**Kick-off: screw-driving and dispensing machine**

Makers of prams and other small wheeled goods still drive their screws by hand, and seating and torque vary. They need a floor-standing cabinet gantry machine that doses thread locker and drives the screws. We plan 120 a year.

**Work.** The first job is a pram wheel unit, lying flat. The wheel is 124 mm across and 28 mm thick. Its 16 mm hub boss stands 5 mm below the wheel. The fork block is 42 x 53 mm and reaches from 5 mm below the wheel's lower face to 46 mm above it. Two M4 holes in its top lie 78 and 98 mm from the axle.

**Screws.** ISO 7045 M4 x 10, plated or stainless, poured in loose. Torque is settable from 0.3 to 1.8 N m. Each screw is confirmed seated and at torque. Thread locker comes in 55 ml syringes.

**Targets**
- The operator loads while the machine works. Loading height is 800 to 1,050 mm.
- 6 s per screw, dose included, continuously through a shift.
- Screw position repeats within ±0.2 mm.
- 8 kg of work at each loading place.
- Travel for later products: 800 mm across, 350 mm front to back, 120 mm vertical.
- Rolls by hand through a doorway 1,400 mm wide and 2,000 mm high, then stands firm. At most 1,300 mm deep and 350 kg.
- Single-phase 220 V, 50 Hz, 1.2 kW at most. Shop air at 0.6 MPa.
- Emergency stop of category 0 or 1 to IEC 60204-1. Nothing drops, and releasing the stop starts nothing.
- The operator is kept from moving axes.

It stands in a dry assembly hall. Screws will be dropped into it.

We have the usual machine builder's shop: machining, sheet metal, welding, coating, wiring and assembly. Outside suppliers cover castings, extrusions, mouldings, springs, circuit boards and motion parts.

The designer's answer:

**What the work asks for**

Four things set the design: loading during work, a screw that stays straight on its way to the hole, 8 kg moved quickly, and press and torque taken by a plastic fork. x runs to the right and y to the rear from the cabinet's face.

**1. Two tables move, the bridge stands still**

With one table the head would wait through every loading. I use two, 700 mm apart, so one is loaded while the other is worked on. Each holds two wheel units, 200 mm apart.

Fixed tables under a travelling bridge would also work, but the whole 1,140 mm beam would have to move and the operator would load under it. Instead each table shuttles 400 mm in y, and the head travels only in x and z.

**2. Both pick points lie on the bit's line**

The head has no y axis, so both screw presenters put their screw at y = 310 mm, directly under the bit's path. The presenters stand between the tables, 196 mm apart. The pick points lie at x = −113 and 83 mm, each nearer its table than a single central one would be.

Blowing screws down a hose would save the trip, but it adds a separator and opening jaws to the head. The estimate for fetching, before acceleration:
- x, there and back to the farthest hole: 2 x 349 / 800 = 0.87 s
- z, four moves of about 57 mm at 250 mm/s: 0.9 s
- syringe down and up: 2 x 75 / 200 = 0.75 s
- driver feed: 60 / 200 = 0.3 s
- 10 mm of thread at 0.7 mm pitch and 1,000 rpm: 0.9 s

That is about 3.7 s, which leaves 2.3 s for acceleration, dosing and settling.

**3. Belts for x and y, a screw for z**

At 800 mm/s a ball screw of 10 mm lead would turn at 4,800 rpm. A 16 mm screw, 1.1 m between bearings, is limited by whirling to 15.1 x 13.5 / 1,100² x 10⁷ = 1,700 rpm. I take 5M belts, 15 mm wide, on 20-tooth pulleys: 100 mm a turn, 480 rpm.

- **Force:** 2 N m running on a 15.9 mm pitch radius gives 125 N, and 3 N m peak gives 188 N. A table with fixture weighs about 10 kg. With 8 kg of work, the running force stops it from 800 mm/s in 18 x 0.8 / 125 = 0.12 s. Stopping in 0.1 s takes 18 x 8 = 144 N, which draws on the peak.
- **Belt tension:** 95 N a side is just over half the peak force, so the slack side only just stays taut; it must be set with a gauge, to 230 / 2 = 115 N at most. The shaft carries 190 N, 16 mm from the flange; it is rated for 230 N at 20 mm. An eccentric idler axle sets the tension.
- **Guidance:** two size 15 rails and four blocks per axis. The feed spring's 64 N comes back through the bit, 159 mm in front of the x blocks, whose rails are 72 mm apart: 64 x 159 / 72 / 2 = 71 N a block.
- **z:** a 12 mm ball screw of 10 mm lead runs at 1,500 rpm for 250 mm/s. At 0.5 N m it gives about 280 N. It can run back, so the motor has a 1.5 N m brake; a 5 kg slide needs 49 x 0.01 / 2π = 0.08 N m.

The x motor stands inside the beam. The y motors are 107 mm long and hang through the deck, so the table's underside stays 46 mm above it. A 2 mm steel cover keeps dropped screws off each y belt.

**4. The head holds the screw by vacuum and follows it by spring**

A magnetic bit won't hold stainless screws. The brass nozzle sucks the 8 mm head into an 8.1 mm seat. Its lead-in takes (9.1 − 8) / 2 = 0.55 mm of offset; the presenter may leave 0.3 mm and the axis 0.2 mm. Only 0.05 mm is left, so picking is to be tested and the lead-in widened if need be.

A bore 16 cylinder feeds the driver through a spring of 1.5 N/mm. Compressed by 28 to 43 mm, it presses the driver down with 42 to 64 N, below the cylinder's 85 N. Its 15 mm of float exceeds the screw's 10 mm, so z needn't match the thread's pitch.

The driver covers 0.2 to 2 N m. Its torque signal and a depth sensor beside its slide together confirm each screw. The syringe has its own 75 mm slide and leans 20 degrees, which brings the needle within 33 mm of the bit.

**5. The fixture takes press and torque**

An acetal nest locates the hub in a 16.1 mm hole and the fork in a pocket 5 mm deep. At 2 N m the pocket's side, 87 mm from the hub, takes about 23 N. The bit presses directly over the pocket's floor.

A swing clamp holds the fork with 165 N while a small cylinder backs up the hub with at most 100 N. The clamp's acetal finger is 12 x 18 mm where it leaves the arm: 165 x 68 / 648 = 17 MPa, where acetal stands about 25 MPa in repeated bending.

**6. Loose screws become one screw**

A blade on a crank lifts a row of screws over a weir onto a shaken track, where they hang by their heads. A brush clears those heads by 0.4 mm and throws back what lies higher. A notched disc carries one screw to the pick point, where a light beam sees its shank. A tray below catches dropped screws.

A shift takes far more screws than a hopper holds, and its lid lies in the head's way. So a 50 x 30 mm steel tube leads from the rear pane down into each hopper, at 35 degrees like the hopper's own floor. It is closed all round and about 465 mm long, so no hand reaches an axis through it.

**7. Cabinet, supply and stopping**

The frame is welded 50 x 50 x 3 mm steel tube under a 15 mm aluminium deck. Four levelling casters let it roll, then stand on screwed-down feet. Electrics sit behind the front doors; air gear sits outside at the rear, where it is drained away from them.

The supplies deliver 600 + 120 + 100 + 2 x 45 = 910 W, or about 1,070 W from the mains at 85 % efficiency.

On an emergency stop the drives brake at once, and the z brake is to close as soon as z stands. After 0.3 s the contactor drops motor power and the air is vented. Check valves hold the head's slides. Without air the nozzle would let its screw fall, so the vacuum ejector branches off ahead of the dump valve and stays switched on; it uses air for as long as the stop lasts. Restart needs a separate reset, then a start button.

**Making, at 120 a year**

- **Module bodies and beam:** own aluminium extrusions; the y body alone uses 2 x 0.85 x 120 = 204 m a year. Rail seats and shoulders are milled afterwards, so the section carries 0.6 mm of stock there.
- **Skins, doors, covers and cases:** laser-cut sheet, mostly folded, which needs no tools of its own.
- **Filling tubes:** sawn from steel tube and welded into the presenters' hoods before coating.
- **Saddles, head plates and clamps:** milled aluminium, mostly in two set-ups.
- **Nests, fingers and feet:** milled acetal; the nests and fingers touch the work and mustn't mark it.
- **Fixture plates:** routed phenolic laminate.
- **Nozzle, pillar and axles:** turned.
- **Bought:** motors, drives, rails, belts, ball screw, screwdriver, cylinders, valves, controller, screen, casters and drag chains.

**Cables and hoses**

Twelve lines run through the x chain. The ten for the head end at a socket plate on the carriage, so the head unplugs. Each y chain carries two 4 mm tubes and one 3 mm cable; its bend radius is 20 / (2 sin 27°) = 22 mm.

**Assembly and service**

1. Weld and coat the cabinet; fit the casters.
2. Fit the deck with its posts and columns, then air gear and electrics.
3. Fit both y modules.
4. Lower the beam onto pins in the columns, tighten it, and build up the x axis.
5. Add the z module, then the head. Tighten the ball nut's bracket last, with the nut run up to the bearings. Tighten the nozzle holder with the bit in the nozzle.
6. Fit tables and fixtures, then slide in the presenters from behind.
7. Add chains, enclosure, doors and cables.

Hoppers are refilled from behind while the head works, with a spouted cup that holds 150 screws. The controller counts the screws from each hopper, and the screen calls for a cup after every 150. The lids are for emptying and cleaning, with the head parked: the rear 68 mm of each lies under the beam, with 72 mm of height.

**Check against the brief**

- Loading during work: the layout allows it, but only once the front guarding is in. Nest top at 932 mm, within 800 to 1,050 mm: met.
- 6 s per screw: to be tested; 3.7 s before acceleration and dosing. Continuous running through a shift: met in the supply of screws, since the head needn't park for refills. Eight hours take 8 x 3,600 / 6 / 2 = 2,400 screws from each hopper, which holds about 61 x 43 / 2 x 139 = 180 cm³ up to its weir. At an estimated 0.55 cm³ for a loose screw, that is 180 / 0.55 = 330. Begun with two cups, a hopper never holds more than 300; it then takes 2,400 / 150 = 16 cups a shift, one every 150 x 12 / 60 = 30 minutes. That a cupful slides through the tube without jamming and stays off the track is to be tested, and so is whether one operator can refill between two loadings. Motor heating is to be tested. One syringe lasts the shift only at up to 55 / 4,800 = 0.011 ml a screw; the buyer has to name the dose, and a larger one means stopping to change syringes.
- ±0.2 mm: **missed with the smallest heads**. One encoder count is 100 / 4,000 = 0.025 mm on the belt axes, but the smallest head in ISO 7045, 7.64 mm, can sit (8.1 − 7.64) / 2 = 0.23 mm off centre in the nozzle. Its seat must be changed to centre the head, and the repeatability then tested.
- 8 kg a table: met on drive force; the running 125 N moves table and work at 125 / 18 = 6.9 m/s². The 144 N for a stop in 0.1 s is to be tested at full speed.
- Travel 900, 400 and 150 mm, for 800, 350 and 120 mm: met over the tables. Over the presenters z must end at the pick height.
- Torque range: met, 0.2 to 2 N m for 0.3 to 1.8 N m. Confirmation of each screw: both signals are there; the depth sensor's switching point is to be tested.
- Width 1,268 mm and height 1,760 mm over the screw heads, for a doorway of 1,400 x 2,000 mm: met. Depth 1,178 mm over the air fittings without hoses: to be checked with the light curtains, for which 122 mm is left.
- Rolls on four casters, then stands on four feet: met; both tables braking at their peak tip it with 2 x 188 x 0.9 = 340 N m, and its weight holds it with about 280 x 9.81 x 0.35 = 960 N m. The pushing force is to be tested.
- Mass: about 280 kg, estimated from machines of this size; to be weighed.
- Power: about 1,070 W of 1,200 W, met by calculation; to be measured. Air: regulated from 0.6 to 0.5 MPa, met.
- Emergency stop: category 1 with separate reset, met in the circuit; stopping time to be tested. "Nothing drops" is met for the head only if the z brake closes before the contactor opens, which has to be set and tested: the brake then holds z, the check valves hold the head's slides, and the ejector's own supply holds the screw in the nozzle. For the raised clamp arms it is still open.
- Operator kept from moving axes: **missed at the front**. Panes close the sides and rear, but the loading opening has no light curtain. One across the whole front would trip at every loading, so before the machine goes into use each table needs its own light curtain, a screen toward the other table with a shutter for the head to cross, and a safety circuit that lets nothing move behind a broken curtain and opens the shutter only while both curtains are clear. The curtains' distance has to be worked out from the measured stopping time, and may cost depth; room for the shutters is to be checked.

Other trade-offs: the doors have magnets and no lock, so the gear behind them must be finger-safe; IEC 60204-1 then asks for no lock. The clamps go limp once the air is vented: the work then only rests in its nest, and a raised arm may sink. That stays open until their lines get check valves too. The rail blocks' wipers are their only seals.

The model that follows doesn't have the front guarding yet. It must be in it before release.

design.py (build123d, millimetres) builds the pieces and their assembly, and ends with product, the parts list, where each made piece names the folder of its shop programs. Part 1 of 6:

FILE: design.py
"""Floor-standing screw-driving and dispensing gantry with two shuttle tables and two screw presenters."""
from collections import defaultdict
from contextlib import contextmanager
from functools import cache, partial, wraps
from math import atan2, cos, degrees, hypot, pi, radians, sin, tan

from build123d import *


# ---- Cabinet. x is to the right, y to the rear; y = 0 is the face of the cabinet.
WIDTH, HEIGHT = 1250, 1755
DEPTH = 900
CASTER_H, CASTER_UNDER, PAD, PAD_T, CASTER_HOLES, CASTER_SWIVEL = 105, 98, 110, 10, 35, 12
TUBE, TUBE_WALL, TUBE_R = 50, 3, 4.5
DECK, DECK_T, DECK_FRONT = 775, 15, -125
FRAME_LOW, FRAME_TOP = CASTER_H + PAD_T, DECK - DECK_T
INNER_W, INNER_D, INNER_H = WIDTH - 2 * TUBE, DEPTH - 2 * TUBE, FRAME_TOP - FRAME_LOW - 2 * TUBE
SKIN_T, SKIN_LIP, SHEET_T = 1.2, 20, 1.5
SKIN_MID = (FRAME_LOW + FRAME_TOP) / 2
DOOR_MID, DOOR_W, DOOR_H, DOOR_GAP = 406, 572, 476, 3
HINGE_X, HINGE_Y, HINGE_Z, HINGE_HOLE, HINGE_ROWS, LEAF_T = 574, -6, (-160, 160), 18, (-14, 14), 5
PULL_X, PULL_W, PULL_H = 52, 40, 104
CATCH_X, CATCH_Y, CATCH_HOLES = 60, 35, (-17, 17)
LEDGE_Y, LEDGE_NOSE, LEDGE_LOW = -200, 735, 688
LEDGE_SLOPE = degrees(atan2(DECK - LEDGE_NOSE, DECK_FRONT - LEDGE_Y))
PANEL_W, PANEL_H, BUTTON_PITCH = 366, 56, 44
LEDGE_BAR_Y, LEDGE_BAR_T, LEDGE_BAR_H = DECK_FRONT - 4, 3, 40
LUG, LUG_T, LUG_Y = 50, 8, (150, 450, 750)  # deck fixings
FAN_Y, FAN_HOLES, FAN_D = -250, 52.5, 115  # 120 mm fan

# ---- Enclosure
PROFILE, HEADER_LOW = 40, 1471
POST_X = (WIDTH - PROFILE) / 2
RAIL_LONG, RAIL_SHORT = WIDTH - 2 * PROFILE, DEPTH - 2 * PROFILE
HEADER_H = HEIGHT - HEADER_LOW - 2 * PROFILE
HEADER_SET, HEADER_SCREWS = 3, (-500, 0, 500)
SLOT, SLOT_LIP, SLOT_DEEP = 8.2, 4.3, 12.5  # slot 8 of the 40 series
GUSSET, GUSSET_T, GUSSET_HOLE = 36, 4.5, 24
SCREEN_X, SCREEN_Z, SCREEN_CUT = 402, 1621, (192, 138)
ROOF_SCREWS = (-280, 0, 280)
PANE_T, PANE_EDGE, PANE_HOLE = 4, 14, 8  # clear guards at the sides and rear, in wide holes so that they can expand
SIDE_PANE_SCREWS, REAR_PANE_SCREWS, PANE_LAP, PANE_Z = (-360, -120, 120, 360), (-400, 0, 400), 12, (DECK + HEIGHT) / 2

# ---- Linear modules: x runs along the travel, y across it, z up from the floor of the body. Insides
FLOOR, GUTTER, SEAT_STOCK = 6, (2, 0.5), 0.6  # the floor is milled flat between two gutters
SHOULDER_W, SHOULDER_H, SHOULDER_SHORT = 3, 2, 20  # each rail is pushed against a shoulder that is milled with its seat
RAIL_W, RAIL_H, RAIL_PITCH, RAIL_SEAT = 15, 12.5, 60, 7.2  # size 15 profile rail, low type
BLOCK_L, BLOCK_W, BLOCK_H, BLOCK_HOLES = 56.8, 34, 24, 13
SADDLE_TOP, SADDLE_L, BLOCK_AT, GAUGE = 33, 150, 45, 36
MOTOR_HOLES, MOTOR_PILOT, PILOT_HOLE, SHAFT_L, MOTOR_SOCKET = 23.57, 38.1, 38.25, 24, (73, 10)  # NEMA 23 and 24 flanges
AXIS_MOTOR, AXIS_MOTOR_L, AXIS_FLANGE, AXIS_SHAFT = 60, 107, 7, 10
Z_MOTOR, Z_MOTOR_L, Z_FLANGE, Z_SHAFT = 57, 120, 5, 8
TEETH, BELT_PITCH, PULLEY_R, BELT_T, BELT_W, BELT_Z = 20, 5, 15.35, 1.75, 15, 2.5  # HTD 5M
IDLER_RING, IDLER_THROW, IDLER_BORE, IDLER_AXLE, IDLER_BEARING = 3, 2, 21, 12, 5  # bearings 6801
BELT_CLAMP_L, BELT_CLAMP_Y, BELT_CLAMP_HOLES, JAW_T, JAW_HOLES, JAW_Z = 30, 22, (-11, 11), 3, (-5, 5), 20.8
BUFFER_D, BUFFER_Y, BUFFER_Z, Z_BUFFER_Y, BEARING_PRESS = 12, 46.5, 28.5, 39.5, 0.015
BUFFER_L = {"Buffer": 16, "Table buffer": 22}  # the longer ones stop a loaded table at full speed
END_STOP_L, END_STOP_Y, END_STOP_H, END_STOP_HOLES, END_STOP_ASIDE, END_STOP_SINK = 28, (-17.5, 6.5), 34.5, (-8, 8), 11.5, 5
SENSOR_HOLES, SENSOR_HOLE, Z_SENSOR_HOLE = (-13, 13), 32, 26
# Y: two shuttles on the deck
Y_X, Y_HOME, Y_STROKE = 350, 135, 400
Y_ENDS, Y_W, Y_WALL, Y_WALL_H = (-230, 620), 150, 4, 12
Y_IDLER, Y_MOTOR, Y_RAIL, Y_SENSOR = -180, 570, 548, -72
Y_FIXINGS, Y_FIXING_Y, Y_DOWELS = (-150, 200, 520), 62, (-120, 490)
Y_COVER_W, Y_COVER_Z, Y_COVER_T, Y_COVER_LIP, Y_EAR_Y, Y_EAR_Z, Y_EAR_HOLES = 160, 35, 2, 10, 89, 40, (-60, 60)
END_T, END_HOLES = 10, (-55, 55)
# X: the bridge
X_Z, X_FLOOR_Y, X_POSE, X_STROKE = 1185, 483, -20, 900
BEAM_L, BEAM_H, BEAM_BACK, BEAM_FRONT, BEAM_WALL = 1140, 120, -132, 41.5, 4
X_PULLEY, X_RAIL, X_SENSOR = 535, 1048, -487
X_COVER_W, X_COVER_HOLES, X_EAR_Y, X_EAR_Z, X_EAR_HOLES = 78, (-30, 30), 48, 47, (-68, 68)
X_DOWELS, REST_PIN_OUT = [(-BLOCK_AT, -X_EAR_Y), (BLOCK_AT, X_EAR_Y)], 12.5
BEAM_PORTS, BEAM_BOLTS = [(y, z) for y in (-50, 50) for z in (-12, -100)], (-44, 44)
COLUMN, COLUMN_X, COLUMN_VOID = 80, 542, 12.5
COLUMN_Y, BEAM_TOP = X_FLOOR_Y - BEAM_BACK + COLUMN / 2, X_Z + BEAM_H / 2
HOOD_X, HOOD_Y, HOOD_H, HOOD_SCREWS = (-578, -388), (470, 692), 40, (-540, -410)
BEAM_SPARES = [(465, 560), (562, 462)]  # spare holes in the top of the beam, shut by screws
X_PLATE_T, X_PLATE_Z = 12, (-60, 215)
# Z: x = 0 is the middle of the saddle as it stands
Z_POSE, Z_RANGE, Z_W, Z_WALL, Z_GAUGE, Z_ENDS = 1300, (-110, 40), 100, 3.5, 28, (-198, 222)
Z_SADDLE_L, Z_BLOCK_AT, Z_EAR_Y, Z_EAR_Z, Z_EAR_HOLES, Z_RAIL = 120, 30, 57, 41, (-45, 0, 45), 268
Z_AXIS, Z_LEAD, Z_FOOT_T, Z_BEARING_AT, Z_BEARING_T = 17, 10, 12, 155, 24
Z_FIXINGS, Z_BLOCK_HOLES, Z_COVER_HOLES, Z_PILLAR_Y, Z_PILLAR_L, Z_COVER_Z = (-150, -70, 10, 80), (-22, 22), (-30, 30), 38, 43, 35
NUT_HOLES, NUT_BRACKET_HOLES, CAP_HOLES, Z_SENSOR, Z_SENSOR_Y, PLATE_T = (-16, 16), (-22.5, 22.5), (-18, 18), 119, -39, 10
Z_DOWELS, Z_BLOCK_DOWELS, Z_EAR_DOWELS = (-110, 45), (-36, 36), [(-22, -Z_EAR_Y), (22, Z_EAR_Y)]
MOTOR_PLATE_W, SOCKET_PLATE_T, SOCKET_PLATE_SCREWS, SOCKETS = 60, 3, (-42, -12), [(-68 - 9 * k, 63 + 30 * (k % 3)) for k in range(10)]
Z_FLOOR_Y = X_FLOOR_Y - X_EAR_Z - X_PLATE_T - FLOOR

# ---- Head: x = 0 is the bit's line, y = 0 the face of the head plate, z = 0 its lower edge
HEAD_Y, HEAD_Z = Z_FLOOR_Y - Z_EAR_Z - 2 * PLATE_T, 1106
HEAD_X, HEAD_H, BIT_Y = (-62, 86), 255, -47
HEAD_SCREWS, HEAD_DOWELS, HEAD_SPARE = [(x, z) for x in (-30, 30) for z in (144, 198)], [(-30, 171), (30, 171)], (-56, 146)
MINI_L, MINI_AT, MINI_PITCH, MINI_H, SLIDE_T = 180, 92, 25, 13, 8  # size 12 miniature rail
SLIDE_Y, LUG_Y0, ROD_Y = -MINI_H - SLIDE_T, -27, -20
DRIVER_BLOCK, DRIVER_CLAMP, DRIVER_NECK, DRIVER_CHUCK, DRIVER_BOLTS = 134, 150, 30, 84, (-21, 21)
FEED_X, FEED_SHELF, FEED_STROKE, FEED_FLOAT, FEED_LUG, FEED_SEAT, ROD_OUT = -37, 191, 60, 15, (93, 104), 160, 28
NOZZLE_BLOCK, NOZZLE_SHELF, NOZZLE_TOP, NOZZLE_TIP, NOZZLE_PORT, NOZZLE_FLOAT = 20, (-2, 8), 10, -62, -12, 12
PILLAR_AT, PILLAR_FOOT, PILLAR_BLOCK, PILLAR_SCREWS = (-21, -5), 10, (48, 58), (-37, -28)
DOSE_X, DOSE_SHELF, DOSE_STROKE, DOSE_BLOCK, DOSE_TOP = 61, 254, 75, 136, 187
NEEDLE_AT, SYRINGE_TILT, SYRINGE_D, SYRINGE_CLAMP, SYRINGE_BOLTS = (33, -5), 20, 25, 128, (-18, 18)
SEAT_HOLES, SEAT_FLOOR, ROD_ENGAGED = (-5, 5), 5, 8
MINI_W, SLIDE_LEDGE, DEPTH_SENSOR, DEPTH_SCREWS = 27, 2, (19, 106), (8, 19)
LEVER_TIE, REED_BANDS = 247, (31, 20)
BRACKET_W, BRACKET_T, BRACKET_HOLES, BRACKET_DROP = 44, 3, (-17, 17), 13

# ---- Tables: the origin is the middle of the table's underside
TABLE_W, TABLE_L, TABLE_Z = 290, 450, DECK + FLOOR + Y_EAR_Z
TABLE_BOLTS, TABLE_DOWELS = (132, 212), [(0, -190), (0, 200)]
POST_H, POSTS = 63, [(x, y) for x in (-70, 105) for y in (-207, -17, 173)]
BASE_TOP = 2 * PLATE_T
UPPER_TOP, NEST_T, STATIONS = BASE_TOP + POST_H + PLATE_T, 18, (-100, 100)
WHEEL_X, WHEEL_D, WHEEL_T, NEST_X, NEST_L, NEST_SCREWS = -16, 124, 28, (-38, 107), 120, [(20, -40), (75, 45)]
STOP_X, STOP_HOLES = 101, (2, 22)
FORK_X, FORK_Y, FORK_PLAY, HUB_D, HUB_PLAY, SUNK, LEAD_IN = (50.5, 92.5), (-31.5, 21.5), (0.5, 0.1), 16, 0.1, 5, (3, 30)
SENSOR_BOX, SENSOR_BOX_X, REED_L, CLAMP_REEDS, ANVIL_REED = (24, 50, 24), 20, 22, (25, 51), 29
CLAMP_X, CLAMP_Y, FOOT_H, CLAMP_HOLES, FINGER_Z, FINGER_HOLES = -118, 14, 20, [(-15, -15), (15, 15)], 106, (2, 32)
CLAMP_STROKE, CLAMP_LIFT, CLAMP_SWING, ANVIL_HOLES, ANVIL_STROKE = 30, 26, 90, [(-9.9, -9.9), (9.9, 9.9)], 25
CLAMP_SIZE, CLAMP_PORTS, ANVIL_SIZE, ANVIL_PORTS, SWITCH_GROOVE = 40, (14, 72), 29, (8, 45), 3.5

# ---- Drag chains
X_CHAIN, Y_CHAIN = (50, 35, 46, 31, 25), (30, 20, 20, 54, 25)  # width, height, pitch, most bend of a link, links
X_CHAIN_Y, X_CHAIN_FIXED, X_CHAIN_END, CHAIN_SHELF = 520, -386, -40, 1467
Y_CHAIN_X, Y_CHAIN_FIXED, Y_CHAIN_END = 527, 230, 110
TONGUE, TONGUE_T = 26, 3
COLUMN_WAY = (25, 10)  # the cross-shaped cable way up the left column
Y_CHAIN_HOLE, SCREEN_HOLE, DECK_SLOT, DECK_SLOT_SIZE, GROMMET_GRIP = 285, (562, 62), (141, 72), (54, 16), 0.2

# ---- Presenters: the origin is the middle of the lower front edge
CASE_X, CASE_Y, CASE_Z = 98, 165, 855
CASE_W, CASE_D, CASE_H, STEP_H, STEP_Y, CASE_BASE = 194, 365, 198, 141, 207, 6
RISER_H, RISER_T, RISER_Y, RISER_BOLTS, FEET = 55, 12, (-20, 375), (-50, 50), [(x, y) for x in (-62, 62) for y in (22, 343)]
CASE_SCREW_X, CASE_FLOOR_SCREWS, PANEL_SCREW_X = 88, (60, 305), 78
LID, LID_Y = (164, 118), 286
WINDOW_X, WINDOW_Y, WINDOW_Z, WINDOW_NOTCH = (-41, 84), 55, 170, (40, 42)
INLET_AT, LAMP_AT, FUSE_AT, SOCKET_AT, AIR_AT = (-58, 34), (68, 92), (-2, 22), (28, 22), (58, 22)
SCREW_HEAD, SCREW_HEAD_H, SCREW_L = 8, 3.1, 10  # they feed ISO 7045 M4 x 10
TRACK_X, TRACK_Z, DISC_D, DISC_DROP, NOTCH_R = -15, 132, 52, 0.5, 22
DISC_Y, DISC_TOP = HEAD_Y + BIT_Y - CASE_Y + NOTCH_R, TRACK_Z - DISC_DROP
GATE_Z, GATE_POSTS, GATE_FLOOR, GATE_TONGUE, BEAM_Z, TRACK_LOW = (110, 133), (-37, 83), 115, 26, 125.5, 116
TRAY_T, TRAY_LIP, TRAY_Y, TRAY_POST, TRAY_HOLES = 1, 6.5, (4, 213), (13, 50), [(21, 204), (67, 204)]
SHAKER_X, SHAKER_FOOT_T, MOUNT_H = -40, 5, 10
SHAKER_FEET, TRACK_SCREWS = [(x, y) for x in (-14, 14) for y in (-60, 60)], [(x, y) for x in (-10, 10) for y in (-35, 35)]
HOPPER_Y, HOPPER_L, HOPPER_X, HOPPER_TOP, HOPPER_GAP, HOPPER_SLOPE, CHUTE_SLOPE = 285, 139, 79, 194, 0.5, 35, 30
LIFTER_T, LIFTER_BEVEL, CRANK_R, CRANK_Z, CRANK_T, LIFTER_MOTOR_X, LIFTER_BRACKET_T = 10, 30, 25, 45, 8, 23, 2
BRUSH_D, BRUSH_Y, GEARMOTOR_D, GEARMOTOR_L, GEARMOTOR_HOLES = 20, -56, 25, 52, (-8.5, 8.5)
EYE_AT, JET_AT, JET_SCREW, CONTROL_AT = (36, -2), (68, 16), -10, (10, 100)
# The filling tube: width and height, wall, where its axis meets the hood's rear face, and its ends before and behind that face
FILL, FILL_T, FILL_AT, FILL_Y = (50, 30), 1.5, (38, 162), (-8, DEPTH + PANE_T - 1 - CASE_Y - CASE_D)

# ---- Electrical plate, within arm's reach of the doors: x to the right, y up
GEAR_Y, GEAR_Z, GEAR_W, GEAR_H, GEAR_LIFT = 380, 412, 1124, 400, 20
PLATE_RAIL_X, PLATE_RAIL_W, PLATE_RAIL_T, STUD_ROWS = 550, 100, 2, (-213, 213)
GEAR_STUDS = [(x, y) for x in (-PLATE_RAIL_X, PLATE_RAIL_X) for y in STUD_ROWS]
DRIVE_X, ROW = (-390, -330, -270, -210), 115
BOXES = {  # middle, width, height, depth
    "Motor supply": ((-40, ROW), 215, 115, 50), "Motion controller": ((215, ROW), 200, 120, 36), "Screwdriver supply": ((-40, -ROW), 80, 130, 60)}
DIN_AT, DIN_L, DUCT_L = (-270, -ROW), 320, 860
DIN_GEAR = {  # place, width, height, depth
    "Breaker": (-395, 36, 82, 70), "Contactor": (-350, 45, 78, 86), "Safety relay": (-312, 23, 99, 110),
    "Logic supply": (-275, 40, 125, 113), "Terminal row": (-190, 110, 48, 42)}
# ---- Air gear, outside on the rear skin, where it is set and drained away from the electrics
AIR_Z, AIR_WAY_Z, MANIFOLD_SLOTS, CLAMP_LANES = 520, 652, (-62, 0, 62), (-21, -7, 7, 21)
AIR_GEAR = {  # place, width, height, depth
    "Filter regulator": (330, 50, 130, 62), "Dump valve": (230, 50, 90, 62), "Valve manifold": (40, 180, 100, 55), "Vacuum ejector": (-130, 24, 90, 45)}
BOARD_AT, BOARD, BOARD_HOLES, BOARD_LIFT = (115, -ROW), (150, 80), [(x, y) for x in (-70, 0, 70) for y in (-35, 35)], 8
BOARD_OUTPUTS, BOARD_INPUT_X, BOARD_SUPPLY_X, BOARD_TERMINAL_Y = (-56, -42, -28, -14, 14, 28, 42, 56), 22, 54, 33
MAINS_HOLE, PLATE_EARTH, FRAME_EARTH = (-388, -38), (-470, -ROW), (-230, 250)
GLAND_AT = (MAINS_HOLE[0], GEAR_Z + MAINS_HOLE[1])
DECK_EARTH, FLOOR_EARTH, PANEL_EARTH, CASE_EARTH, FRONT_EARTH = (-250, 150), (520, 90), (-44, -13), (-75, 95), (-30, 70)
CORDS, CORD_CLAMP_HOLES, CORD_CLAMP_T = ((7, -8), (5, 0), (6, 7)), (-35, 35), 15  # mains, signal and air of a presenter: diameter, place
CORD_TIE_Z, TAG_T, TAG_L, TAG_Z = DECK + 22, 0.8, 16, 2.2

# ---- Fasteners
PITCH = {3: 0.5, 4: 0.7, 5: 0.8, 6: 1, 8: 1.25}
CLEARANCE = {3: 3.4, 4: 4.5, 5: 5.5, 6: 6.6, 8: 9}
COUNTERBORE = {3: 6.5, 4: 7.5, 5: 9.5, 6: 11, 8: 14}
CAP_HEAD, BUTTON_HEAD = {3: 5.5, 4: 7, 5: 8.5, 6: 10, 8: 13}, {3: 5.7, 4: 7.6, 5: 9.5, 6: 10.5, 8: 14}
CLINCH_HOLE, RIVET_NUT_HOLE = {3: 4.2, 4: 5.4}, {4: 6, 5: 7}
KEY = {3: 2.5, 4: 3, 5: 4, 6: 5, 8: 6}
DOWEL, SMALL_DOWEL, TIGHT, SLIP = 6, 4, -0.02, 0.02  # a dowel is tight in one piece and slips into the other

ALU, PROFILE_ALU, SHEET_ALU, STEEL, SHEET_STEEL = "aluminium 6061-T6", "aluminium 6063-T6", "aluminium 5052-H32", "mild steel S235", "steel DC01"
STAINLESS, POM, PHENOLIC = "stainless steel 303", "acetal (POM)", "phenolic laminate"
GREY, LIGHT, SILVER, BROWN = "#bdbdb6 paint", "#d3d5cd paint", "aluminium", "#cc8a45 plastic"
BLACK, WHITE, BRIGHT = "black plastic", "#f4f4f0 plastic", "stainless steel"
RIGHT, LEFT, REAR, FRONT, UP, DOWN = (1, 0, 0), (-1, 0, 0), (0, 1, 0), (0, -1, 0), (0, 0, 1), (0, 0, -1)
CUT, BOTH = Mode.SUBTRACT, (-1, 1)

# ======================================================================== Modelling aids
PIECES, MAKERS, HOLES, _drilled, _undrilled = {}, {}, {}, [], []


def piece(name, **words):
    """Enters a piece in the parts list, and keeps the table of its holes and threads."""
    def enter(function):
        @cache
        @wraps(function)
        def build():
            _drilled.clear()
            part = function()
            HOLES[name] = list(_drilled)
            return part
        PIECES[name], MAKERS[name], build.piece = words, build, name
        return build
    return enter


def made(name, material, finish, **words):
    return piece(name, folder=name.lower().replace(" ", "_"), material=material, finish=finish, **words)


def bought(name, sold_as, finish, grams, material="mild steel S235", **words):
    return piece(name, bought=sold_as, finish=finish, grams=grams, material=material, **words)


def grid(xs, ys, zs):
    each = lambda v: v if hasattr(v, "__iter__") else [v]
    return [(x, y, z) for x in each(xs) for y in each(ys) for z in each(zs)]


def both(v, about=0):
    return (about - v, about + v)


def polar(r, angle):
    return r * cos(radians(angle)), r * sin(radians(angle))


def aim(at, way):
    """The place of a screw or drill at a point, with its -z along way."""
    return Location(Plane(at, z_dir=-Vector(way)))


def outline(corners, r=0):
    """A sketch through corners (x, y) or (x, y, radius)."""
    points, runs = [Vector(*c[:2]) for c in corners], []
    for k, p in enumerate(points):
        radius = corners[k][2] if len(corners[k]) > 2 else r
        a, b = (points[k - 1] - p).normalized(), (points[(k + 1) % len(points)] - p).normalized()
        half = radians(a.get_angle(b)) / 2
        runs.append([p + a * (radius / tan(half)), p + (a + b).normalized() * (radius / sin(half) - radius), p + b * (radius / tan(half))] if radius else [p])
    edges = []
    for run, following in zip(runs, runs[1:] + runs[:1]):
        if len(run) == 3:
            edges.append(Edge.make_three_point_arc(*run))
        if (following[0] - run[-1]).length > 1e-6:
            edges.append(Edge.make_line(run[-1], following[0]))
    return Face(Wire(edges))


def oblong(x0, x1, y0, y1, r=0):
    return outline([(x0, y0), (x1, y0), (x1, y1), (x0, y1)], r)


def mirrored(half):
    """The corners of a section that is symmetric about its second axis, from those of its right half."""
    return [*half, *[(-c[0], *c[1:]) for c in half[::-1]]]


def hexagon(flats):
    return outline([polar(flats / 3 ** 0.5, 60 * k) for k in range(6)])


def pierced(face, *holes):
    return Face(face.outer_wire(), [h.outer_wire() for h in holes])


def circle(d, at=(0, 0)):
    return Face(Wire.make_circle(d / 2, Plane((*at, 0))))


def strip(path, t):
    """The section of a bent sheet: the metal lies left of the path, and the inner radius is one thickness."""
    points = [Vector(*p) for p in path]
    ways = [(b - a).normalized() for a, b in zip(points, points[1:])]
    near, far = [], []
    for k, p in enumerate(points):
        a, b = ways[max(k - 1, 0)], ways[min(k, len(ways) - 1)]
        q = p + Vector(-a.Y - b.Y, a.X + b.X) * (t / (1 + a.dot(b)))
        radii = (0, 0) if k in (0, len(ways)) else (2 * t, t) if a.cross(b).Z > 0 else (t, 2 * t)
        near.append((p.X, p.Y, radii[0]))
        far.append((q.X, q.Y, radii[1]))
    return outline(near + far[::-1])


def prism(sketch, axis, start, end, mode=Mode.ADD):
    """Extrudes a sketch, or several: along X it is drawn in (y, z), along Y in (x, z), along Z in (x, y)."""
    plane, way = {"X": (Plane.YZ.offset(start), RIGHT), "Y": (Plane.XZ.offset(-start), REAR), "Z": (Plane.XY.offset(start), UP)}[axis]
    extrude([plane * s for s in (sketch if isinstance(sketch, list) else [sketch])], amount=end - start, dir=way, mode=mode)


def slab(x, y, z, mode=Mode.ADD, r=0):
    prism(oblong(*x, *y, r), "Z", *z, mode)


def rod(d, axis, start, end, at=(0, 0), mode=Mode.ADD):
    prism(circle(d, at), axis, start, end, mode)


def turned(profile, place=Location(), mode=Mode.ADD):
    """Revolves a profile of (radius, z) about the z of a place."""
    revolve(place * (Plane.XZ * outline(profile)), Axis(place), mode=mode)


def pan(w, h, lip, t):
    """A sheet on z = 0 with all four edges folded up."""
    for axis, across, along in (("Y", w, h), ("X", h, w)):
        prism(strip([(-across / 2, lip), (-across / 2, 0), (across / 2, 0), (across / 2, lip)], t), axis, *both(along / 2 - 2 * t - 0.5))


def hole(points, way, profile, **entry):
    """Cuts a hole of a profile of (radius, depth) at each point, and enters it in the piece's table."""
    if not _undrilled:
        tool = Solid.revolve(Plane.XZ * outline([(0, 0), *[(r, -depth) for r, depth in profile]]), 360, Axis.Z)
        add([aim(p, way) * tool for p in points], mode=CUT)
    _drilled.extend(dict(entry, at=tuple(p), way=tuple(way)) for p in points)


def before_drilling(make):
    """A piece as it is sawn, cut or milled, without the holes of its table."""
    _undrilled.append(make)
    part = make.__wrapped__.__wrapped__()
    _undrilled.clear()
    return part


def drilled(points, way, d, depth, blind=False, kind="drill"):
    hole(points, way, [(d / 2, 0), (d / 2, depth), (0, depth + 0.3 * d * blind)], kind=kind, d=d, depth=depth, blind=blind)


def lead_in():
    """The mode of a cut for a lead-in, which is made after the outline."""
    return Mode.PRIVATE if _undrilled else CUT


def reamed(points, way, d, depth, blind=False):
    core = round(d - 0.2, 1) / 2
    end = [(core, depth), (core, depth + 1), (0, depth + 1 + 0.6 * core)] if blind else [(0, depth)]
    hole(points, way, [(d / 2, 0), (d / 2, depth), *end], kind="ream", d=d, depth=depth, blind=blind)


def bored(points, way, d, depth, blind=False):
    hole(points, way, [(d / 2 + 0.4, 0), (d / 2, 0.4), (d / 2, depth), (0, depth)], kind="bore", d=d, depth=depth, blind=blind)


def tapped(points, way, m, depth, blind=False, pitch=None, port=False):
    """port: the thread is cut in a hole that the section already has."""
    pitch = pitch or PITCH[m]
    core, under = (m - pitch) / 2, depth + 2 * pitch
    end = [(core, depth), (core, under), (0, under + 0.6 * core)] if blind else [(0, depth)]
    hole(points, way, [(m / 2, 0), (m / 2, depth), *end], kind="tap", d=m, pitch=pitch, depth=depth, blind=blind, port=port)


def counterbored(points, way, m, depth, sink, d=None):
    r, big = CLEARANCE[m] / 2, (d or COUNTERBORE[m]) / 2
    hole(points, way, [(big, 0), (big, sink), (r, sink), (r, depth), (0, depth)], kind="drill", d=2 * r, depth=depth, blind=False, counterbore=2 * big, sink=sink)


def countersunk(points, way, m, depth):
    r, big = CLEARANCE[m] / 2, 1.12 * m  # ISO 10642
    hole(points, way, [(big, 0), (r, big - r), (r, depth), (0, depth)], kind="drill", d=2 * r, depth=depth, blind=False, countersink=2 * big)


def threaded(at, way, m, length, pitch=None):
    """Enters an outside thread on a shank that is drawn already."""
    _drilled.append(dict(kind="male", at=tuple(at), way=tuple(way), d=m, pitch=pitch or PITCH[m], depth=length))


def other_hand(part):
    """The piece mirrored across x = 0, with its holes."""
    flip = lambda v: (-v[0], *v[1:])
    for entry in _drilled:
        entry.update(at=flip(entry["at"]), way=flip(entry["way"]))
    with BuildPart() as other:
        add(mirror(part, Plane.YZ, mode=Mode.PRIVATE))
    return other.part


def along(at, angle, run, aside=0):
    """A point on a line that leans by angle from the upright."""
    return at[0] + run * sin(radians(angle)) + aside * cos(radians(angle)), at[1] + run * cos(radians(angle)) - aside * sin(radians(angle))


# ======================================================================== Standard parts
def make_screw(head, m, length):
    with BuildPart() as p:
        shank = [(0, -length), (0.39 * m, -length), (m / 2, 0.11 * m - length)]
        if head == "Cap":
            r, top, key = CAP_HEAD[m] / 2, m, KEY[m]
            turned([*shank, (m / 2, 0), (r, 0), (r, 0.9 * m), (r - 0.08 * m, top), (0, top)])
        elif head == "Button":
            r, top, key = BUTTON_HEAD[m] / 2, 0.55 * m, {3: 2, 4: 2.5, 5: 3, 6: 4, 8: 5}[m]
            turned([*shank, (m / 2, 0), (r, 0), (r, 0.08 * m), (0.85 * r, 0.28 * m), (0.45 * r, top), (0, top)])
        elif head == "Countersunk":
            top, key = 0, {3: 2, 4: 2.5, 5: 3, 6: 4, 8: 5}[m]
            turned([*shank, (m / 2, -0.62 * m), (1.12 * m, 0), (0, 0)])
        elif head == "Set":
            top, key = 0, m / 2
            turned([*shank, (m / 2, 0), (0, 0)])
        else:
            turned([*shank, (m / 2, 0), (0, 0)])
            prism(hexagon(CAP_HEAD[m]), "Z", 0, 0.66 * m)
            return p.part
        prism(hexagon(key), "Z", top - 0.4 * m, top, CUT)
    return p.part


def make_nut(m, flats, high, pitch=None):
    with BuildPart() as p:
        prism(hexagon(flats), "Z", 0, high)
        tapped([(0, 0, high)], DOWN, m, high, pitch=pitch)
    return p.part


def make_ring(bore, outside, high):
    with BuildPart() as p:
        prism(pierced(circle(outside), circle(bore)), "Z", 0, high)
    return p.part


def make_pin(d, length):
    with BuildPart() as p:
        turned([(0, 0), (0.4 * d, 0), (d / 2, 0.1 * d), (d / 2, length - 0.1 * d), (0.4 * d, length), (0, length)])
    return p.part


def make_clinch_nut(m, body, high):
    with BuildPart() as p:
        turned([(m / 2, -0.9), (CLINCH_HOLE[m] / 2, -0.9), (CLINCH_HOLE[m] / 2, 0), (body / 2, 0), (body / 2, high), (m / 2, high)])
    return p.part


def make_rivet_nut(m):  # its flush head and the bulge behind the wall are left off
    with BuildPart() as p:
        turned([(0, 0), (RIVET_NUT_HOLE[m] / 2 + 0.01, 0), (RIVET_NUT_HOLE[m] / 2 + 0.01, -11), (0, -11)])
        drilled([(0, 0, 0)], DOWN, m + 0.2, 4)
        tapped([(0, 0, -4)], DOWN, m, 7)
    return p.part


@bought("Earth tag", "toothed ring terminal M5 for 2.5 mm2, which bites through paint", "zinc steel", 1, "brass C360")
def make_earth_tag():
    with BuildPart() as p:
        prism(circle(10), "Z", 0, TAG_T)
        slab(both(2), (3, TAG_L - 6), (0, TAG_T))
        rod(4, "Y", TAG_L - 8, TAG_L, (0, TAG_Z))
        drilled([(0, 0, 0)], UP, 5.3, TAG_T)
    return p.part


@bought("Slot grommet", "push-in grommet for a 54 x 16 slot", "#7d7f7b plastic", 3, "rubber EPDM")
def make_slot_grommet():
    with BuildPart() as p:
        edge = lambda out: oblong(*both(DECK_SLOT_SIZE[0] / 2 + out), *both(DECK_SLOT_SIZE[1] / 2 + out), DECK_SLOT_SIZE[1] / 2 + out)
        prism(pierced(edge(GROMMET_GRIP), edge(-1.2)), "Z", -DECK_T, 0)
        prism(pierced(edge(1.5), edge(-1.2)), "Z", 0, 1)
    return p.part


@bought("Cord clamp", "split cable entry plate with strain relief, for three leads", BLACK, 25, "PA6 V0")
def make_cord_clamp():
    with BuildPart() as p:  # the rubber inserts that squeeze the leads are left off
        slab(both(43), both(12), (-CORD_CLAMP_T, 0), r=4)
        prism([circle(d + 0.05, (x, 0)) for d, x in CORDS], "Z", -CORD_CLAMP_T, 0, CUT)
        drilled(grid(CORD_CLAMP_HOLES, 0, 0), DOWN, 4.5, CORD_CLAMP_T)
    return p.part


def cross(long, wide, out=0):
    arm = [(wide + out, wide + out, 0), (wide + out, long + out), (-wide - out, long + out)]
    return outline([(x * c - y * s, x * s + y * c, *r) for c, s in ((1, 0), (0, 1), (-1, 0), (0, -1)) for x, y, *r in arm], 4 + out)


def make_edging(wide, deep):
    with BuildPart() as p:
        prism(pierced(cross(COLUMN_WAY[0], wide, GROMMET_GRIP), cross(COLUMN_WAY[0], wide, -0.8)), "Z", -deep, 0)
        prism(pierced(cross(COLUMN_WAY[0], wide, 0.8), cross(COLUMN_WAY[0], wide, -0.8)), "Z", 0, 1.5)
    return p.part


def make_grommet(d, deep):
    with BuildPart() as p:
        turned([(d / 2 - 1.2, -deep), (d / 2 + GROMMET_GRIP, -deep), (d / 2 + GROMMET_GRIP, 0), (d / 2 + 1.5, 0), (d / 2 + 1.5, 1.5, 0.7), (d / 2 - 1.2, 1.5, 1)])
    return p.part


WASHER_T, LARGE_WASHER_T = 1.6, 1.2
piece("Nut M5", bought="ISO4032 M5")(partial(make_nut, 5, 8, 4.7))
piece("Thin nut M5", bought="ISO4035 M5")(partial(make_nut, 5, 8, 2.5))
piece("Washer M6", bought="ISO7089 M6")(partial(make_ring, 6.4, 12, WASHER_T))
piece("Lock nut M4", bought="ISO10511 M4")(partial(make_nut, 4, 7, 5))
piece("Lock nut M6", bought="ISO7040 M6")(partial(make_nut, 6, 10, 7))
bought("Large washer M5", "large washer ISO 7093 M5", "zinc steel", 1.5)(partial(make_ring, 5.3, 15, LARGE_WASHER_T))
piece("Thrust washer", bought="NYLON M5")(partial(make_ring, 5.3, 10, 1))
DOWELS = {"Dowel": (DOWEL, 16), "Small dowel": (SMALL_DOWEL, 12), "Crank pin": (DOWEL, 26), "Rest pin": (DOWEL, 40)}
for _name, _size in DOWELS.items():
    piece(_name, bought=f"ISO2338 {_size[0]}x{_size[1]}")(partial(make_pin, *_size))
bought("Deck edging", "edge protector strip, pressed round the deck's cable way", "black rubber", 4, "rubber EPDM")(partial(make_edging, COLUMN_WAY[1], DECK_T))
bought("Column edging", "edge protector strip, pressed round the column's mouth", "black rubber", 3, "rubber EPDM")(partial(make_edging, COLUMN_VOID, 8))
bought("Small grommet", "push-in grommet for a 9 hole", "black rubber", 1, "rubber EPDM")(partial(make_grommet, 9, FLOOR))
bought("Large grommet", "push-in grommet for a 22 hole", "black rubber", 2, "rubber EPDM")(partial(make_grommet, 22, FLOOR))
piece("Stud", bought="STUD M5x12")(partial(make_pin, 5, 12))
piece("Panel stud", bought="STUD M5x12", finish="#e4e6df paint")(partial(make_pin, 5, 12))
piece("Case stud", bought="STUD M5x12", finish=LIGHT)(partial(make_pin, 5, 12))
for _m, _body, _high in ((3, 6.3, 1.5), (4, 7.9, 2)):
    piece(f"Clinch nut M{_m}", bought=f"CLINCH M{_m}")(partial(make_clinch_nut, _m, _body, _high))
for _m in RIVET_NUT_HOLE:
    bought(f"Rivet nut M{_m}", f"knurled rivet nut M{_m} with a flush head, for walls to 3", "zinc steel", {4: 1.2, 5: 1.6}[_m])(partial(make_rivet_nut, _m))
piece("Standoff", bought="STANDOFF M3x10")(partial(make_ring, 3, 4.2, 10))
piece("Idler bearing inner ring", bought="BEARING 6801")(partial(make_ring, IDLER_AXLE, 14.9, IDLER_BEARING))
piece("Idler bearing outer ring", bought="BEARING 6801")(partial(make_ring, 15.1, IDLER_BORE, IDLER_BEARING))
piece("Foot bearing inner ring", bought="BEARING 688")(partial(make_ring, 8, 10.6, 5))
piece("Foot bearing outer ring", bought="BEARING 688")(partial(make_ring, 10.8, 16, 5))
bought("Thrust bearing inner ring", "angular contact ball bearing 708 8x22x7", BRIGHT, 4, "bearing steel 100Cr6")(partial(make_ring, 8, 12.5, 7))
bought("Thrust bearing outer ring", "angular contact ball bearing 708 8x22x7", BRIGHT, 8, "bearing steel 100Cr6")(partial(make_ring, 12.7, 22, 7))


# ======================================================================== Cabinet
def tube_section():
    return pierced(oblong(*both(TUBE / 2), *both(TUBE / 2), TUBE_R), oblong(*both(TUBE / 2 - TUBE_WALL), *both(TUBE / 2 - TUBE_WALL), TUBE_R - TUBE_WALL))


def front_leg():
    with BuildPart() as p:
        prism(tube_section(), "Z", 0, FRAME_TOP - FRAME_LOW)
        rows = [DOOR_MID + z + row - FRAME_LOW for z in HINGE_Z for row in HINGE_ROWS]
        drilled(grid(HINGE_X + HINGE_HOLE - (WIDTH - TUBE) / 2, -TUBE / 2, rows), REAR, RIVET_NUT_HOLE[5], TUBE_WALL)
    return p.part


@made("Right front leg", STEEL, GREY)
def make_right_front_leg():
    return front_leg()


@made("Left front leg", STEEL, GREY)
def make_left_front_leg():
    return other_hand(front_leg())


@made("Rear leg", STEEL, GREY)
def make_rear_leg():
    with BuildPart() as p:
        prism(tube_section(), "Z", 0, FRAME_TOP - FRAME_LOW)
    return p.part


@made("Long tube", STEEL, GREY)
def make_long_tube():
    with BuildPart() as p:
        prism(tube_section(), "X", *both(INNER_W / 2))
    return p.part


@made("Sill tube", STEEL, GREY)
def make_sill_tube():
    with BuildPart() as p:
        prism(tube_section(), "X", *both(INNER_W / 2))
        drilled(grid([x + h for x in both(CATCH_X) for h in CATCH_HOLES], CATCH_Y - TUBE / 2, TUBE / 2), DOWN, RIVET_NUT_HOLE[4], TUBE_WALL)
    return p.part


@made("Cross tube", STEEL, GREY)
def make_cross_tube():
    with BuildPart() as p:
        prism(tube_section(), "Y", *both(INNER_D / 2))
    return p.part


@made("Caster pad", STEEL, GREY)
def make_caster_pad():
    with BuildPart() as p:
        slab(both(PAD / 2), both(PAD / 2), (0, PAD_T), r=TUBE_R)
        tapped(grid(both(CASTER_HOLES), both(CASTER_HOLES), 0), UP, 8, PAD_T)
    return p.part


@made("Deck lug", STEEL, GREY)
def make_deck_lug():
    with BuildPart() as p:
        slab(both(LUG / 2), both(LUG / 2), (0, LUG_T), r=2)
        drilled([(0, 0, 0)], UP, 10, LUG_T)
    return p.part


@made("Side skin", SHEET_STEEL, GREY)
def make_side_skin():
    with BuildPart() as p:
        pan(INNER_H, INNER_D, SKIN_LIP, SKIN_T)
        rod(FAN_D, "Z", 0, SKIN_T, (0, FAN_Y), CUT)
        drilled(grid(both(FAN_HOLES), both(FAN_HOLES, FAN_Y), 0), UP, 4.5, SKIN_T)
    return p.part


def air_gear_screws(z):
    return [(x + a, AIR_Z - SKIN_MID + b, z) for x, w, h, _ in AIR_GEAR.values() for a, b, _ in box_screws(w, h, 0)]


AIR_SLOTS = [AIR_GEAR["Valve manifold"][0] + x for x in MANIFOLD_SLOTS]
AIR_HOLES = [x for name, (x, *_) in AIR_GEAR.items() if name != "Valve manifold"]


def slot_hole(x, y):
    return oblong(*both(DECK_SLOT_SIZE[0] / 2, x), *both(DECK_SLOT_SIZE[1] / 2, y), DECK_SLOT_SIZE[1] / 2)


@made("Rear skin", SHEET_STEEL, GREY)
def make_rear_skin():
    with BuildPart() as p:
        pan(INNER_W, INNER_H, SKIN_LIP, SKIN_T)
        prism([slot_hole(x, AIR_WAY_Z - SKIN_MID) for x in AIR_SLOTS], "Z", 0, SKIN_T, CUT)
        drilled(grid(AIR_HOLES, AIR_WAY_Z - SKIN_MID, 0), UP, 22, SKIN_T)
        drilled(air_gear_screws(0), UP, CLINCH_HOLE[4], SKIN_T)
        drilled([(GLAND_AT[0], GLAND_AT[1] - SKIN_MID, 0)], UP, 16.2, SKIN_T)
    return p.part


@made("Plate rail", SHEET_STEEL, GREY)
def make_plate_rail():
    with BuildPart() as p:
        w = PLATE_RAIL_W / 2
        prism(strip([(w, -SKIN_LIP), (w, 0), (-w, 0), (-w, -SKIN_LIP)], PLATE_RAIL_T), "Y", *both(INNER_H / 2, SKIN_MID - GEAR_Z))
        reamed(grid(0, STUD_ROWS, 0), DOWN, 5, PLATE_RAIL_T)
    return p.part


FLOOR_STUDS = [(-FLOOR_EARTH[0], FLOOR_EARTH[1]), FLOOR_EARTH, FRAME_EARTH]


@made("Floor pan", SHEET_STEEL, GREY)
def make_floor_pan():
    with BuildPart() as p:
        pan(INNER_W, INNER_D, SKIN_LIP, SKIN_T)
        reamed([(x, DEPTH / 2 - y, 0) for x, y in FLOOR_STUDS], UP, 5, SKIN_T)
    return p.part


LEDGE_PATH = [(DECK_FRONT - 1, DECK - tan(radians(LEDGE_SLOPE))), (LEDGE_Y, LEDGE_NOSE), (LEDGE_Y, LEDGE_LOW), (0, LEDGE_LOW)]
ON_SLOPE = Pos(0, (DECK_FRONT + LEDGE_Y) / 2, (DECK + LEDGE_NOSE) / 2) * Rot(X=LEDGE_SLOPE)
PANEL_SCREWS = grid(both(PANEL_W / 2 - 7), both(PANEL_H / 2 - 7), 0)
BUTTON_X = [(k - 3.5) * BUTTON_PITCH for k in range(8)]


@made("Ledge", SHEET_STEEL, LIGHT)
def make_ledge():
    with BuildPart() as p:
        prism(strip([(y, z - LEDGE_LOW) for y, z in LEDGE_PATH], SHEET_T), "X", *both(WIDTH / 2))
        slope = Pos(Z=-LEDGE_LOW) * ON_SLOPE
        extrude(slope * oblong(*both(PANEL_W / 2 - 14), *both(PANEL_H / 2 - 8), 4), amount=SHEET_T, both=True, mode=CUT)
        drilled([(slope * Pos(s)).position for s in PANEL_SCREWS], (0, *polar(1, LEDGE_SLOPE - 90)), CLINCH_HOLE[3], SHEET_T)
    return p.part


def under_ledge(y):
    return LEDGE_NOSE - LEDGE_LOW + (y - LEDGE_Y) * tan(radians(LEDGE_SLOPE)) - SHEET_T / cos(radians(LEDGE_SLOPE))


CHEEK_X = (WIDTH - SHEET_T) / 2 - TUBE_R


@made("Ledge bar", STEEL, LIGHT)
def make_ledge_bar():  # it carries the upper edge of the slope, on which the operator leans
    with BuildPart() as p:
        prism(oblong(*both(CHEEK_X - SHEET_T / 2), -LEDGE_BAR_H, 0), "Y", 0, LEDGE_BAR_T)
    return p.part


@made("Ledge cheek", SHEET_STEEL, LIGHT)
def make_ledge_cheek():
    with BuildPart() as p:
        nose, low = LEDGE_Y + SHEET_T, SHEET_T
        edge, top = DECK_FRONT - 0.5, FRAME_TOP - LEDGE_LOW
        prism(outline([(0, low), (0, top), (edge, top), (edge, under_ledge(edge)), (nose, under_ledge(nose), 2), (nose, low, 2)]), "X", *both(SHEET_T / 2))
    return p.part


@made("Button plate", SHEET_STEEL, "#e4e6df paint")
def make_button_plate():
    with BuildPart() as p:
        slab(both(PANEL_W / 2), both(PANEL_H / 2), (0, SHEET_T), r=2)
        drilled(PANEL_SCREWS, UP, 3.4, SHEET_T)
        drilled(grid(BUTTON_X[:3] + BUTTON_X[5:], 3, 0), UP, 19.2, SHEET_T)
        drilled([(BUTTON_X[4], 3, 0)], UP, 22.3, SHEET_T)  # IEC 60947-5-1 mounting hole
        slab(both(11.1, BUTTON_X[3]), both(14.1, 3), (0, SHEET_T), CUT)
        reamed([(*PANEL_EARTH, 0)], UP, 5, SHEET_T)  # a flush earth stud, painted over
    return p.part


DOOR_X = HINGE_X - 1 - DOOR_W / 2


@made("Door", SHEET_STEEL, GREY)
def make_door():
    with BuildPart() as p:
        pan(DOOR_W, DOOR_H, SKIN_LIP, SHEET_T)
        slab(both(PULL_W / 2 - 4, PULL_X - DOOR_X), both(PULL_H / 2 - 5), (0, SHEET_T), CUT)
        drilled(grid(HINGE_X - HINGE_HOLE - DOOR_X, [z + row for z in HINGE_Z for row in HINGE_ROWS], 0), UP, 5.5, SHEET_T)
    return p.part


def deck_fixings():
    """Tapped holes in the top of the deck, by thread."""
    modules = grid([x + y for x in both(Y_X) for y in both(Y_FIXING_Y)], [Y_HOME + s for s in Y_FIXINGS], 0)
    risers = grid([x + b for x in both(CASE_X) for b in RISER_BOLTS], [CASE_Y + y for y in RISER_Y], 0)
    return {5: modules + risers, 4: grid([x + h for x in both(Y_CHAIN_X) for h in both(Y_CHAIN[0] / 4)], Y_CHAIN_FIXED + TONGUE, 0)}


def cord_clamp_screws(z):
    return grid([x + h for x in both(DECK_SLOT[0]) for h in CORD_CLAMP_HOLES], DECK_SLOT[1], z)


POST_FEET = grid(both(POST_X), (PROFILE / 2, DEPTH - PROFILE / 2), -DECK_T)
COLUMN_FEET = grid([x + c for x in both(COLUMN_X) for c in both(COLUMN / 4)], both(COLUMN / 4, COLUMN_Y), -DECK_T)
LUG_X = (INNER_W - LUG) / 2


@made("Deck", SHEET_ALU, "#7d7f7b paint")
def make_deck():
    with BuildPart() as p:
        slab(both(WIDTH / 2), (DECK_FRONT, DEPTH), (-DECK_T, 0), r=2)
        prism([slot_hole(x, DECK_SLOT[1]) for x in both(DECK_SLOT[0])], "Z", -DECK_T, 0, CUT)
        prism([oblong(x - 44, x + 34, *both(34, Y_HOME + Y_MOTOR), 8) for x in both(Y_X)], "Z", -DECK_T, 0, CUT)
        prism(Pos(-COLUMN_X, COLUMN_Y) * cross(*COLUMN_WAY), "Z", -DECK_T, 0, CUT)
        reamed(grid([x - Y_FIXING_Y for x in both(Y_X)], [Y_HOME + y for y in Y_DOWELS], 0), DOWN, DOWEL + TIGHT, DECK_T)
        drilled([(*SCREEN_HOLE, 0), *grid(both(Y_CHAIN_X), Y_CHAIN_HOLE, 0)], DOWN, 22, DECK_T)
        drilled(grid(both(Y_X), Y_HOME + Y_SENSOR + SENSOR_HOLE, 0), DOWN, 9, DECK_T)
        countersunk(POST_FEET + COLUMN_FEET, UP, 8, DECK_T)
        tapped(grid(both(LUG_X), LUG_Y, -DECK_T), UP, 8, DECK_T)
        tapped([(*DECK_EARTH, -DECK_T)], UP, 5, 9, blind=True)
        tapped(cord_clamp_screws(-DECK_T), UP, 4, 11, blind=True)
        for m, points in deck_fixings().items():
            tapped(points, DOWN, m, DECK_T)
    return p.part


CASTER = "levelling caster GD-80F, 500 kg, plate 90 x 90"
WHEEL_AT = (-36, 31.5)


@bought("Caster body", CASTER, "#dedcd0 paint", 750, "aluminium A380")
def make_caster_body():
    with BuildPart() as p:
        turned([(0, 30), (38, 30, 4), (46, 52, 30), (39, 78, 14), (29, 88), (29, CASTER_UNDER), (8, CASTER_UNDER), (8, 102), (12, 102), (12, 104), (0, 104)])
        prism(outline([(0, 86), (-30, 84, 20), (-52, 44, 10), (-50, 18, 9), (-24, 18, 8), (-12, 34), (0, 34)]), "X", -30, 30)
        rod(72, "X", -16.5, 16.5, WHEEL_AT, CUT)
        rod(10, "X", -33, 33, WHEEL_AT)
        prism(oblong(0, 26, 58, 76, 4), "X", -50, 50, CUT)
        slab(both(19), (0, 34), (58, 76), CUT)
        tapped([(0, 16, 30)], UP, 12, 28, pitch=1.75)
    return p.part


@bought("Caster plate", CASTER, "zinc steel", 300)
def make_caster_plate():
    with BuildPart() as p:
        slab(both(45), both(45), (CASTER_UNDER, CASTER_H), r=8)
        turned([(0, CASTER_UNDER), (8.05, CASTER_UNDER), (8.05, 101.9), (12.5, 101.9), (12.5, CASTER_H), (0, CASTER_H)], mode=CUT)
        drilled(grid(both(CASTER_HOLES), both(CASTER_HOLES), CASTER_UNDER), UP, 9, CASTER_H - CASTER_UNDER)
    return p.part


@bought("Caster wheel", CASTER, "#26261f plastic", 90, "PA6")
def make_caster_wheel():
    with BuildPart() as p:
        turned([(r, z, *corner) for z, r, *corner in mirrored([(16.4, 5.05), (16.4, 9), (15, 9), (15, WHEEL_AT[1], 8)])], aim((0, *WHEEL_AT), LEFT))
    return p.part


@bought("Caster foot", CASTER, "#5a1d18 plastic", 110, "PA6")
def make_caster_foot():
    with BuildPart() as p:
        turned([(0, 16), (19, 16, 2), (19, 28), (6, 28), (6, 61), (15.5, 61), (15.5, 73), (6, 73), (6, 76), (0, 76)], Pos(0, 16))
        threaded((0, 16, 28), UP, 12, 33, 1.75)
    return p.part


def hinge_leaf(side, knuckles):
    with BuildPart() as p:
        prism(oblong(*sorted((side * 5.5, side * 29)), -25, 25, 2), "Y", -HINGE_Y - LEAF_T, -HINGE_Y)
        for z in knuckles:
            rod(10, "Z", *z)
            slab(sorted((0, side * 8)), (-HINGE_Y - LEAF_T, 4.9), z)
        rod(5, "Z", -25, 25, mode=Mode.ADD if side > 0 else CUT)
        countersunk(grid(side * HINGE_HOLE, -HINGE_Y - LEAF_T, HINGE_ROWS), REAR, 5, LEAF_T)
    return p.part


@bought("Hinge frame leaf", "butt hinge CL236 58 x 50", "#a9abad paint", 40, "zinc")
def make_hinge_frame_leaf():
    return hinge_leaf(1, [(-25, -12), (12, 25)])


@bought("Hinge door leaf", "butt hinge CL236 58 x 50", "#a9abad paint", 35, "zinc")
def make_hinge_door_leaf():
    return hinge_leaf(-1, [(-11.9, 11.9)])


@bought("Door pull", "snap-in recessed pull 40 x 104", "#9b9c98 plastic", 25, "ABS")
def make_door_pull():
    with BuildPart() as p:
        w, h = PULL_W / 2, PULL_H / 2
        prism(outline(mirrored([(w, 0), (w, -1.5), (w - 7, -4)])), "Y", -h + 9, h - 9)
        for y in ((-h, -h + 9), (h - 9, h)):
            prism(outline(mirrored([(w, 0), (w, -3), (w - 7, -6)])), "Y", *y)
        slab(both(w - 4), both(h - 5), (0, 18))
        for s in BOTH:
            prism(outline([(s * (w - 4), SHEET_T), (s * (w - 3.6), SHEET_T), (s * (w - 4), 6)]), "Y", -12, 12)
        slab(both(w - 9), both(h - 10), (-6, 16.5), CUT, r=3)
    return p.part

@bought("Door catch", "magnetic door catch 40 N", WHITE, 20, "ABS")
def make_door_catch():
    with BuildPart() as p:
        slab(both(23), both(8), (0, 3))
        slab(both(11), (-8, 8), (3, 20))
        slab(both(11), (SHEET_T - CATCH_Y, -8), (8, 20))
        drilled(grid(CATCH_HOLES, 0, 3), DOWN, 4.5, 3)
    return p.part


def fan_frame(thick):
    with BuildPart() as p:
        slab(both(60), both(60), (0, thick), r=6)
        rod(114, "Z", 0, thick, mode=CUT)
        drilled(grid(both(FAN_HOLES), both(FAN_HOLES), 0), UP, 4.5, thick)
        slab(both(58), both(3), (thick - 3, thick))
        slab(both(3), both(58), (thick - 3, thick))
    return p.part


@bought("Fan", "axial fan 120 x 25, 24 V 4 W", BLACK, 160, "PBT-GF30")
def make_fan():
    with BuildPart() as p:
        add(fan_frame(25))
        rod(42, "Z", 2, 25)
        for k in range(7):
            add(Rot(Z=k * 360 / 7) * Pos(37, 0, 11) * Rot(X=32) * Solid.make_box(35, 26, 1.5, Plane((-17.5, -13, -0.75))))
    return p.part


@bought("Air filter", "filter mat holder for a 120 fan opening", BLACK, 50, "ABS")
def make_air_filter():
    return fan_frame(12)


@bought("Fan guard", "louvred finger guard for a 120 fan", "#b5b5ae plastic", 40, "ABS")
def make_fan_guard():
    with BuildPart() as p:
        slab(both(62), both(62), (-4, 0), r=6)
        prism([oblong(*both(2.5, 8 * k), -45, 45) for k in range(-5, 6)], "Z", -4, 0, CUT)
        drilled(grid(both(FAN_HOLES), both(FAN_HOLES), 0), DOWN, 4.5, 4)
    return p.part


def panel_part(front, d, pitch, deep):
    """A part for a round panel hole: its front on z = 0, its threaded body behind."""
    with BuildPart() as p:
        turned([(0, -deep), (d / 2 - 1, -deep), (d / 2 - 1, -12), (d / 2, -12), (d / 2, 0), *front])
        threaded((0, 0, 0), DOWN, d, 12, pitch)
    return p.part


@bought("Push button", "steel push button 19 mm, 24 V 2 A", "chrome", 25, "stainless steel 304")
def make_push_button():
    return panel_part([(11, 0), (11, 1), (9, 2.5), (7.5, 2.5), (7.5, 1), (7, 1), (7, 3, 1), (0, 3)], 19, 1, 32)


STOP_BUTTON = "emergency stop button 22 mm, two NC contacts 24 V 6 A, with guard"


@bought("Emergency stop", STOP_BUTTON, "#d3302f plastic", 55, "PA6")
def make_emergency_stop():
    return panel_part([(13, 0), (13, 10), (9, 10), (9, 16), (16, 16), (16, 24, 4), (0, 26)], 22, 1.5, 42)


@bought("Stop guard", STOP_BUTTON, "#e9b930 plastic", 12, "ABS")
def make_stop_guard():
    with BuildPart() as p:
        turned([(11.1, 0), (25, 0), (25, 2), (22, 4), (21, 24), (19, 24), (19, 2), (11.1, 2)])
        prism(oblong(-11, 11, 10, 40, 6), "X", -30, 30, CUT)
    return p.part


@bought("Power switch", "rocker switch KCD4, 250 V 16 A, lit", BLACK, 16, "PA6")
def make_power_switch():
    with BuildPart() as p:
        slab(both(13), both(16), (0, 2.5), r=1)
        slab(both(11.1), both(14.1), (-26, 0))
        for s in BOTH:
            prism(outline([(s * 14.1, -SHEET_T), (s * 14.5, -SHEET_T), (s * 14.1, -7)]), "X", -5, 5)
    return p.part


@bought("Power rocker", "rocker switch KCD4, 250 V 16 A, lit", "#e8321e plastic", 2, "PC")
def make_power_rocker():
    with BuildPart() as p:
        prism(outline([(-11, 2.5), (11, 2.5), (11, 3.5), (0, 4.5), (-11, 8)]), "X", -9, 9)
    return p.part


bought("Panel nut M22", "panel nut M22x1.5", BLACK, 3, "PA6")(partial(make_nut, 22, 27, 5, 1.5))
bought("Panel nut M19", "panel nut M19x1", BRIGHT, 4)(partial(make_nut, 19, 22, 3, 1))
bought("Panel nut M16", "panel nut M16x1.5", BRIGHT, 4)(partial(make_nut, 16, 19, 4, 1.5))
bought("Panel nut M12", "panel nut M12x1", BRIGHT, 2)(partial(make_nut, 12, 15, 3, 1))


# ======================================================================== Enclosure
def slotted(size, slots, slot, r):
    """The outline of a square T-slot profile; slot: half of one slot as (across, depth)."""
    side = [(at + x, depth - size / 2, 0.5) for at in slots for x, depth in mirrored([(-x, d) for x, d in slot])] + [(size / 2, -size / 2, r)]
    return outline([(*(x * c - y * s, x * s + y * c), radius) for c, s in ((1, 0), (0, 1), (-1, 0), (0, -1)) for x, y, radius in side])


SLOT_8 = [(SLOT / 2, 0), (SLOT / 2, SLOT_LIP), (10.5, SLOT_LIP), (10.5, 7.5), (5.5, SLOT_DEEP)]


def corner_voids(size):
    return [oblong(*both(2.75, x), *both(2.75, y), 1) for x in both(size / 2 - 4.75) for y in both(size / 2 - 4.75)]


def profile_40():
    return pierced(slotted(PROFILE, [0], SLOT_8, 3), circle(6.75), *corner_voids(PROFILE))


def profile_80():
    arm = [(COLUMN_VOID, COLUMN_VOID), *mirrored([(COLUMN_VOID, 25.5), (7, 31), (7, 37)])]
    void = outline([(x * c - y * s, x * s + y * c) for c, s in ((1, 0), (0, 1), (-1, 0), (0, -1)) for x, y in arm], 1)
    return pierced(slotted(COLUMN, both(COLUMN / 4), SLOT_8, 3), void, *corner_voids(COLUMN), *[circle(6.75, p[:2]) for p in grid(both(COLUMN / 4), both(COLUMN / 4), 0)])


def profile_20():
    return pierced(slotted(20, [0], [(3.1, 0), (3.1, 1.8), (5.5, 1.8), (5.5, 3), (2.4, 6.1)], 1.5), circle(4.2))


FRONT_RAILS, REAR_RAILS, POST_SINK = (HEADER_LOW + PROFILE / 2, HEIGHT - PROFILE / 2), (DECK + PROFILE / 2, HEIGHT - PROFILE / 2), 13
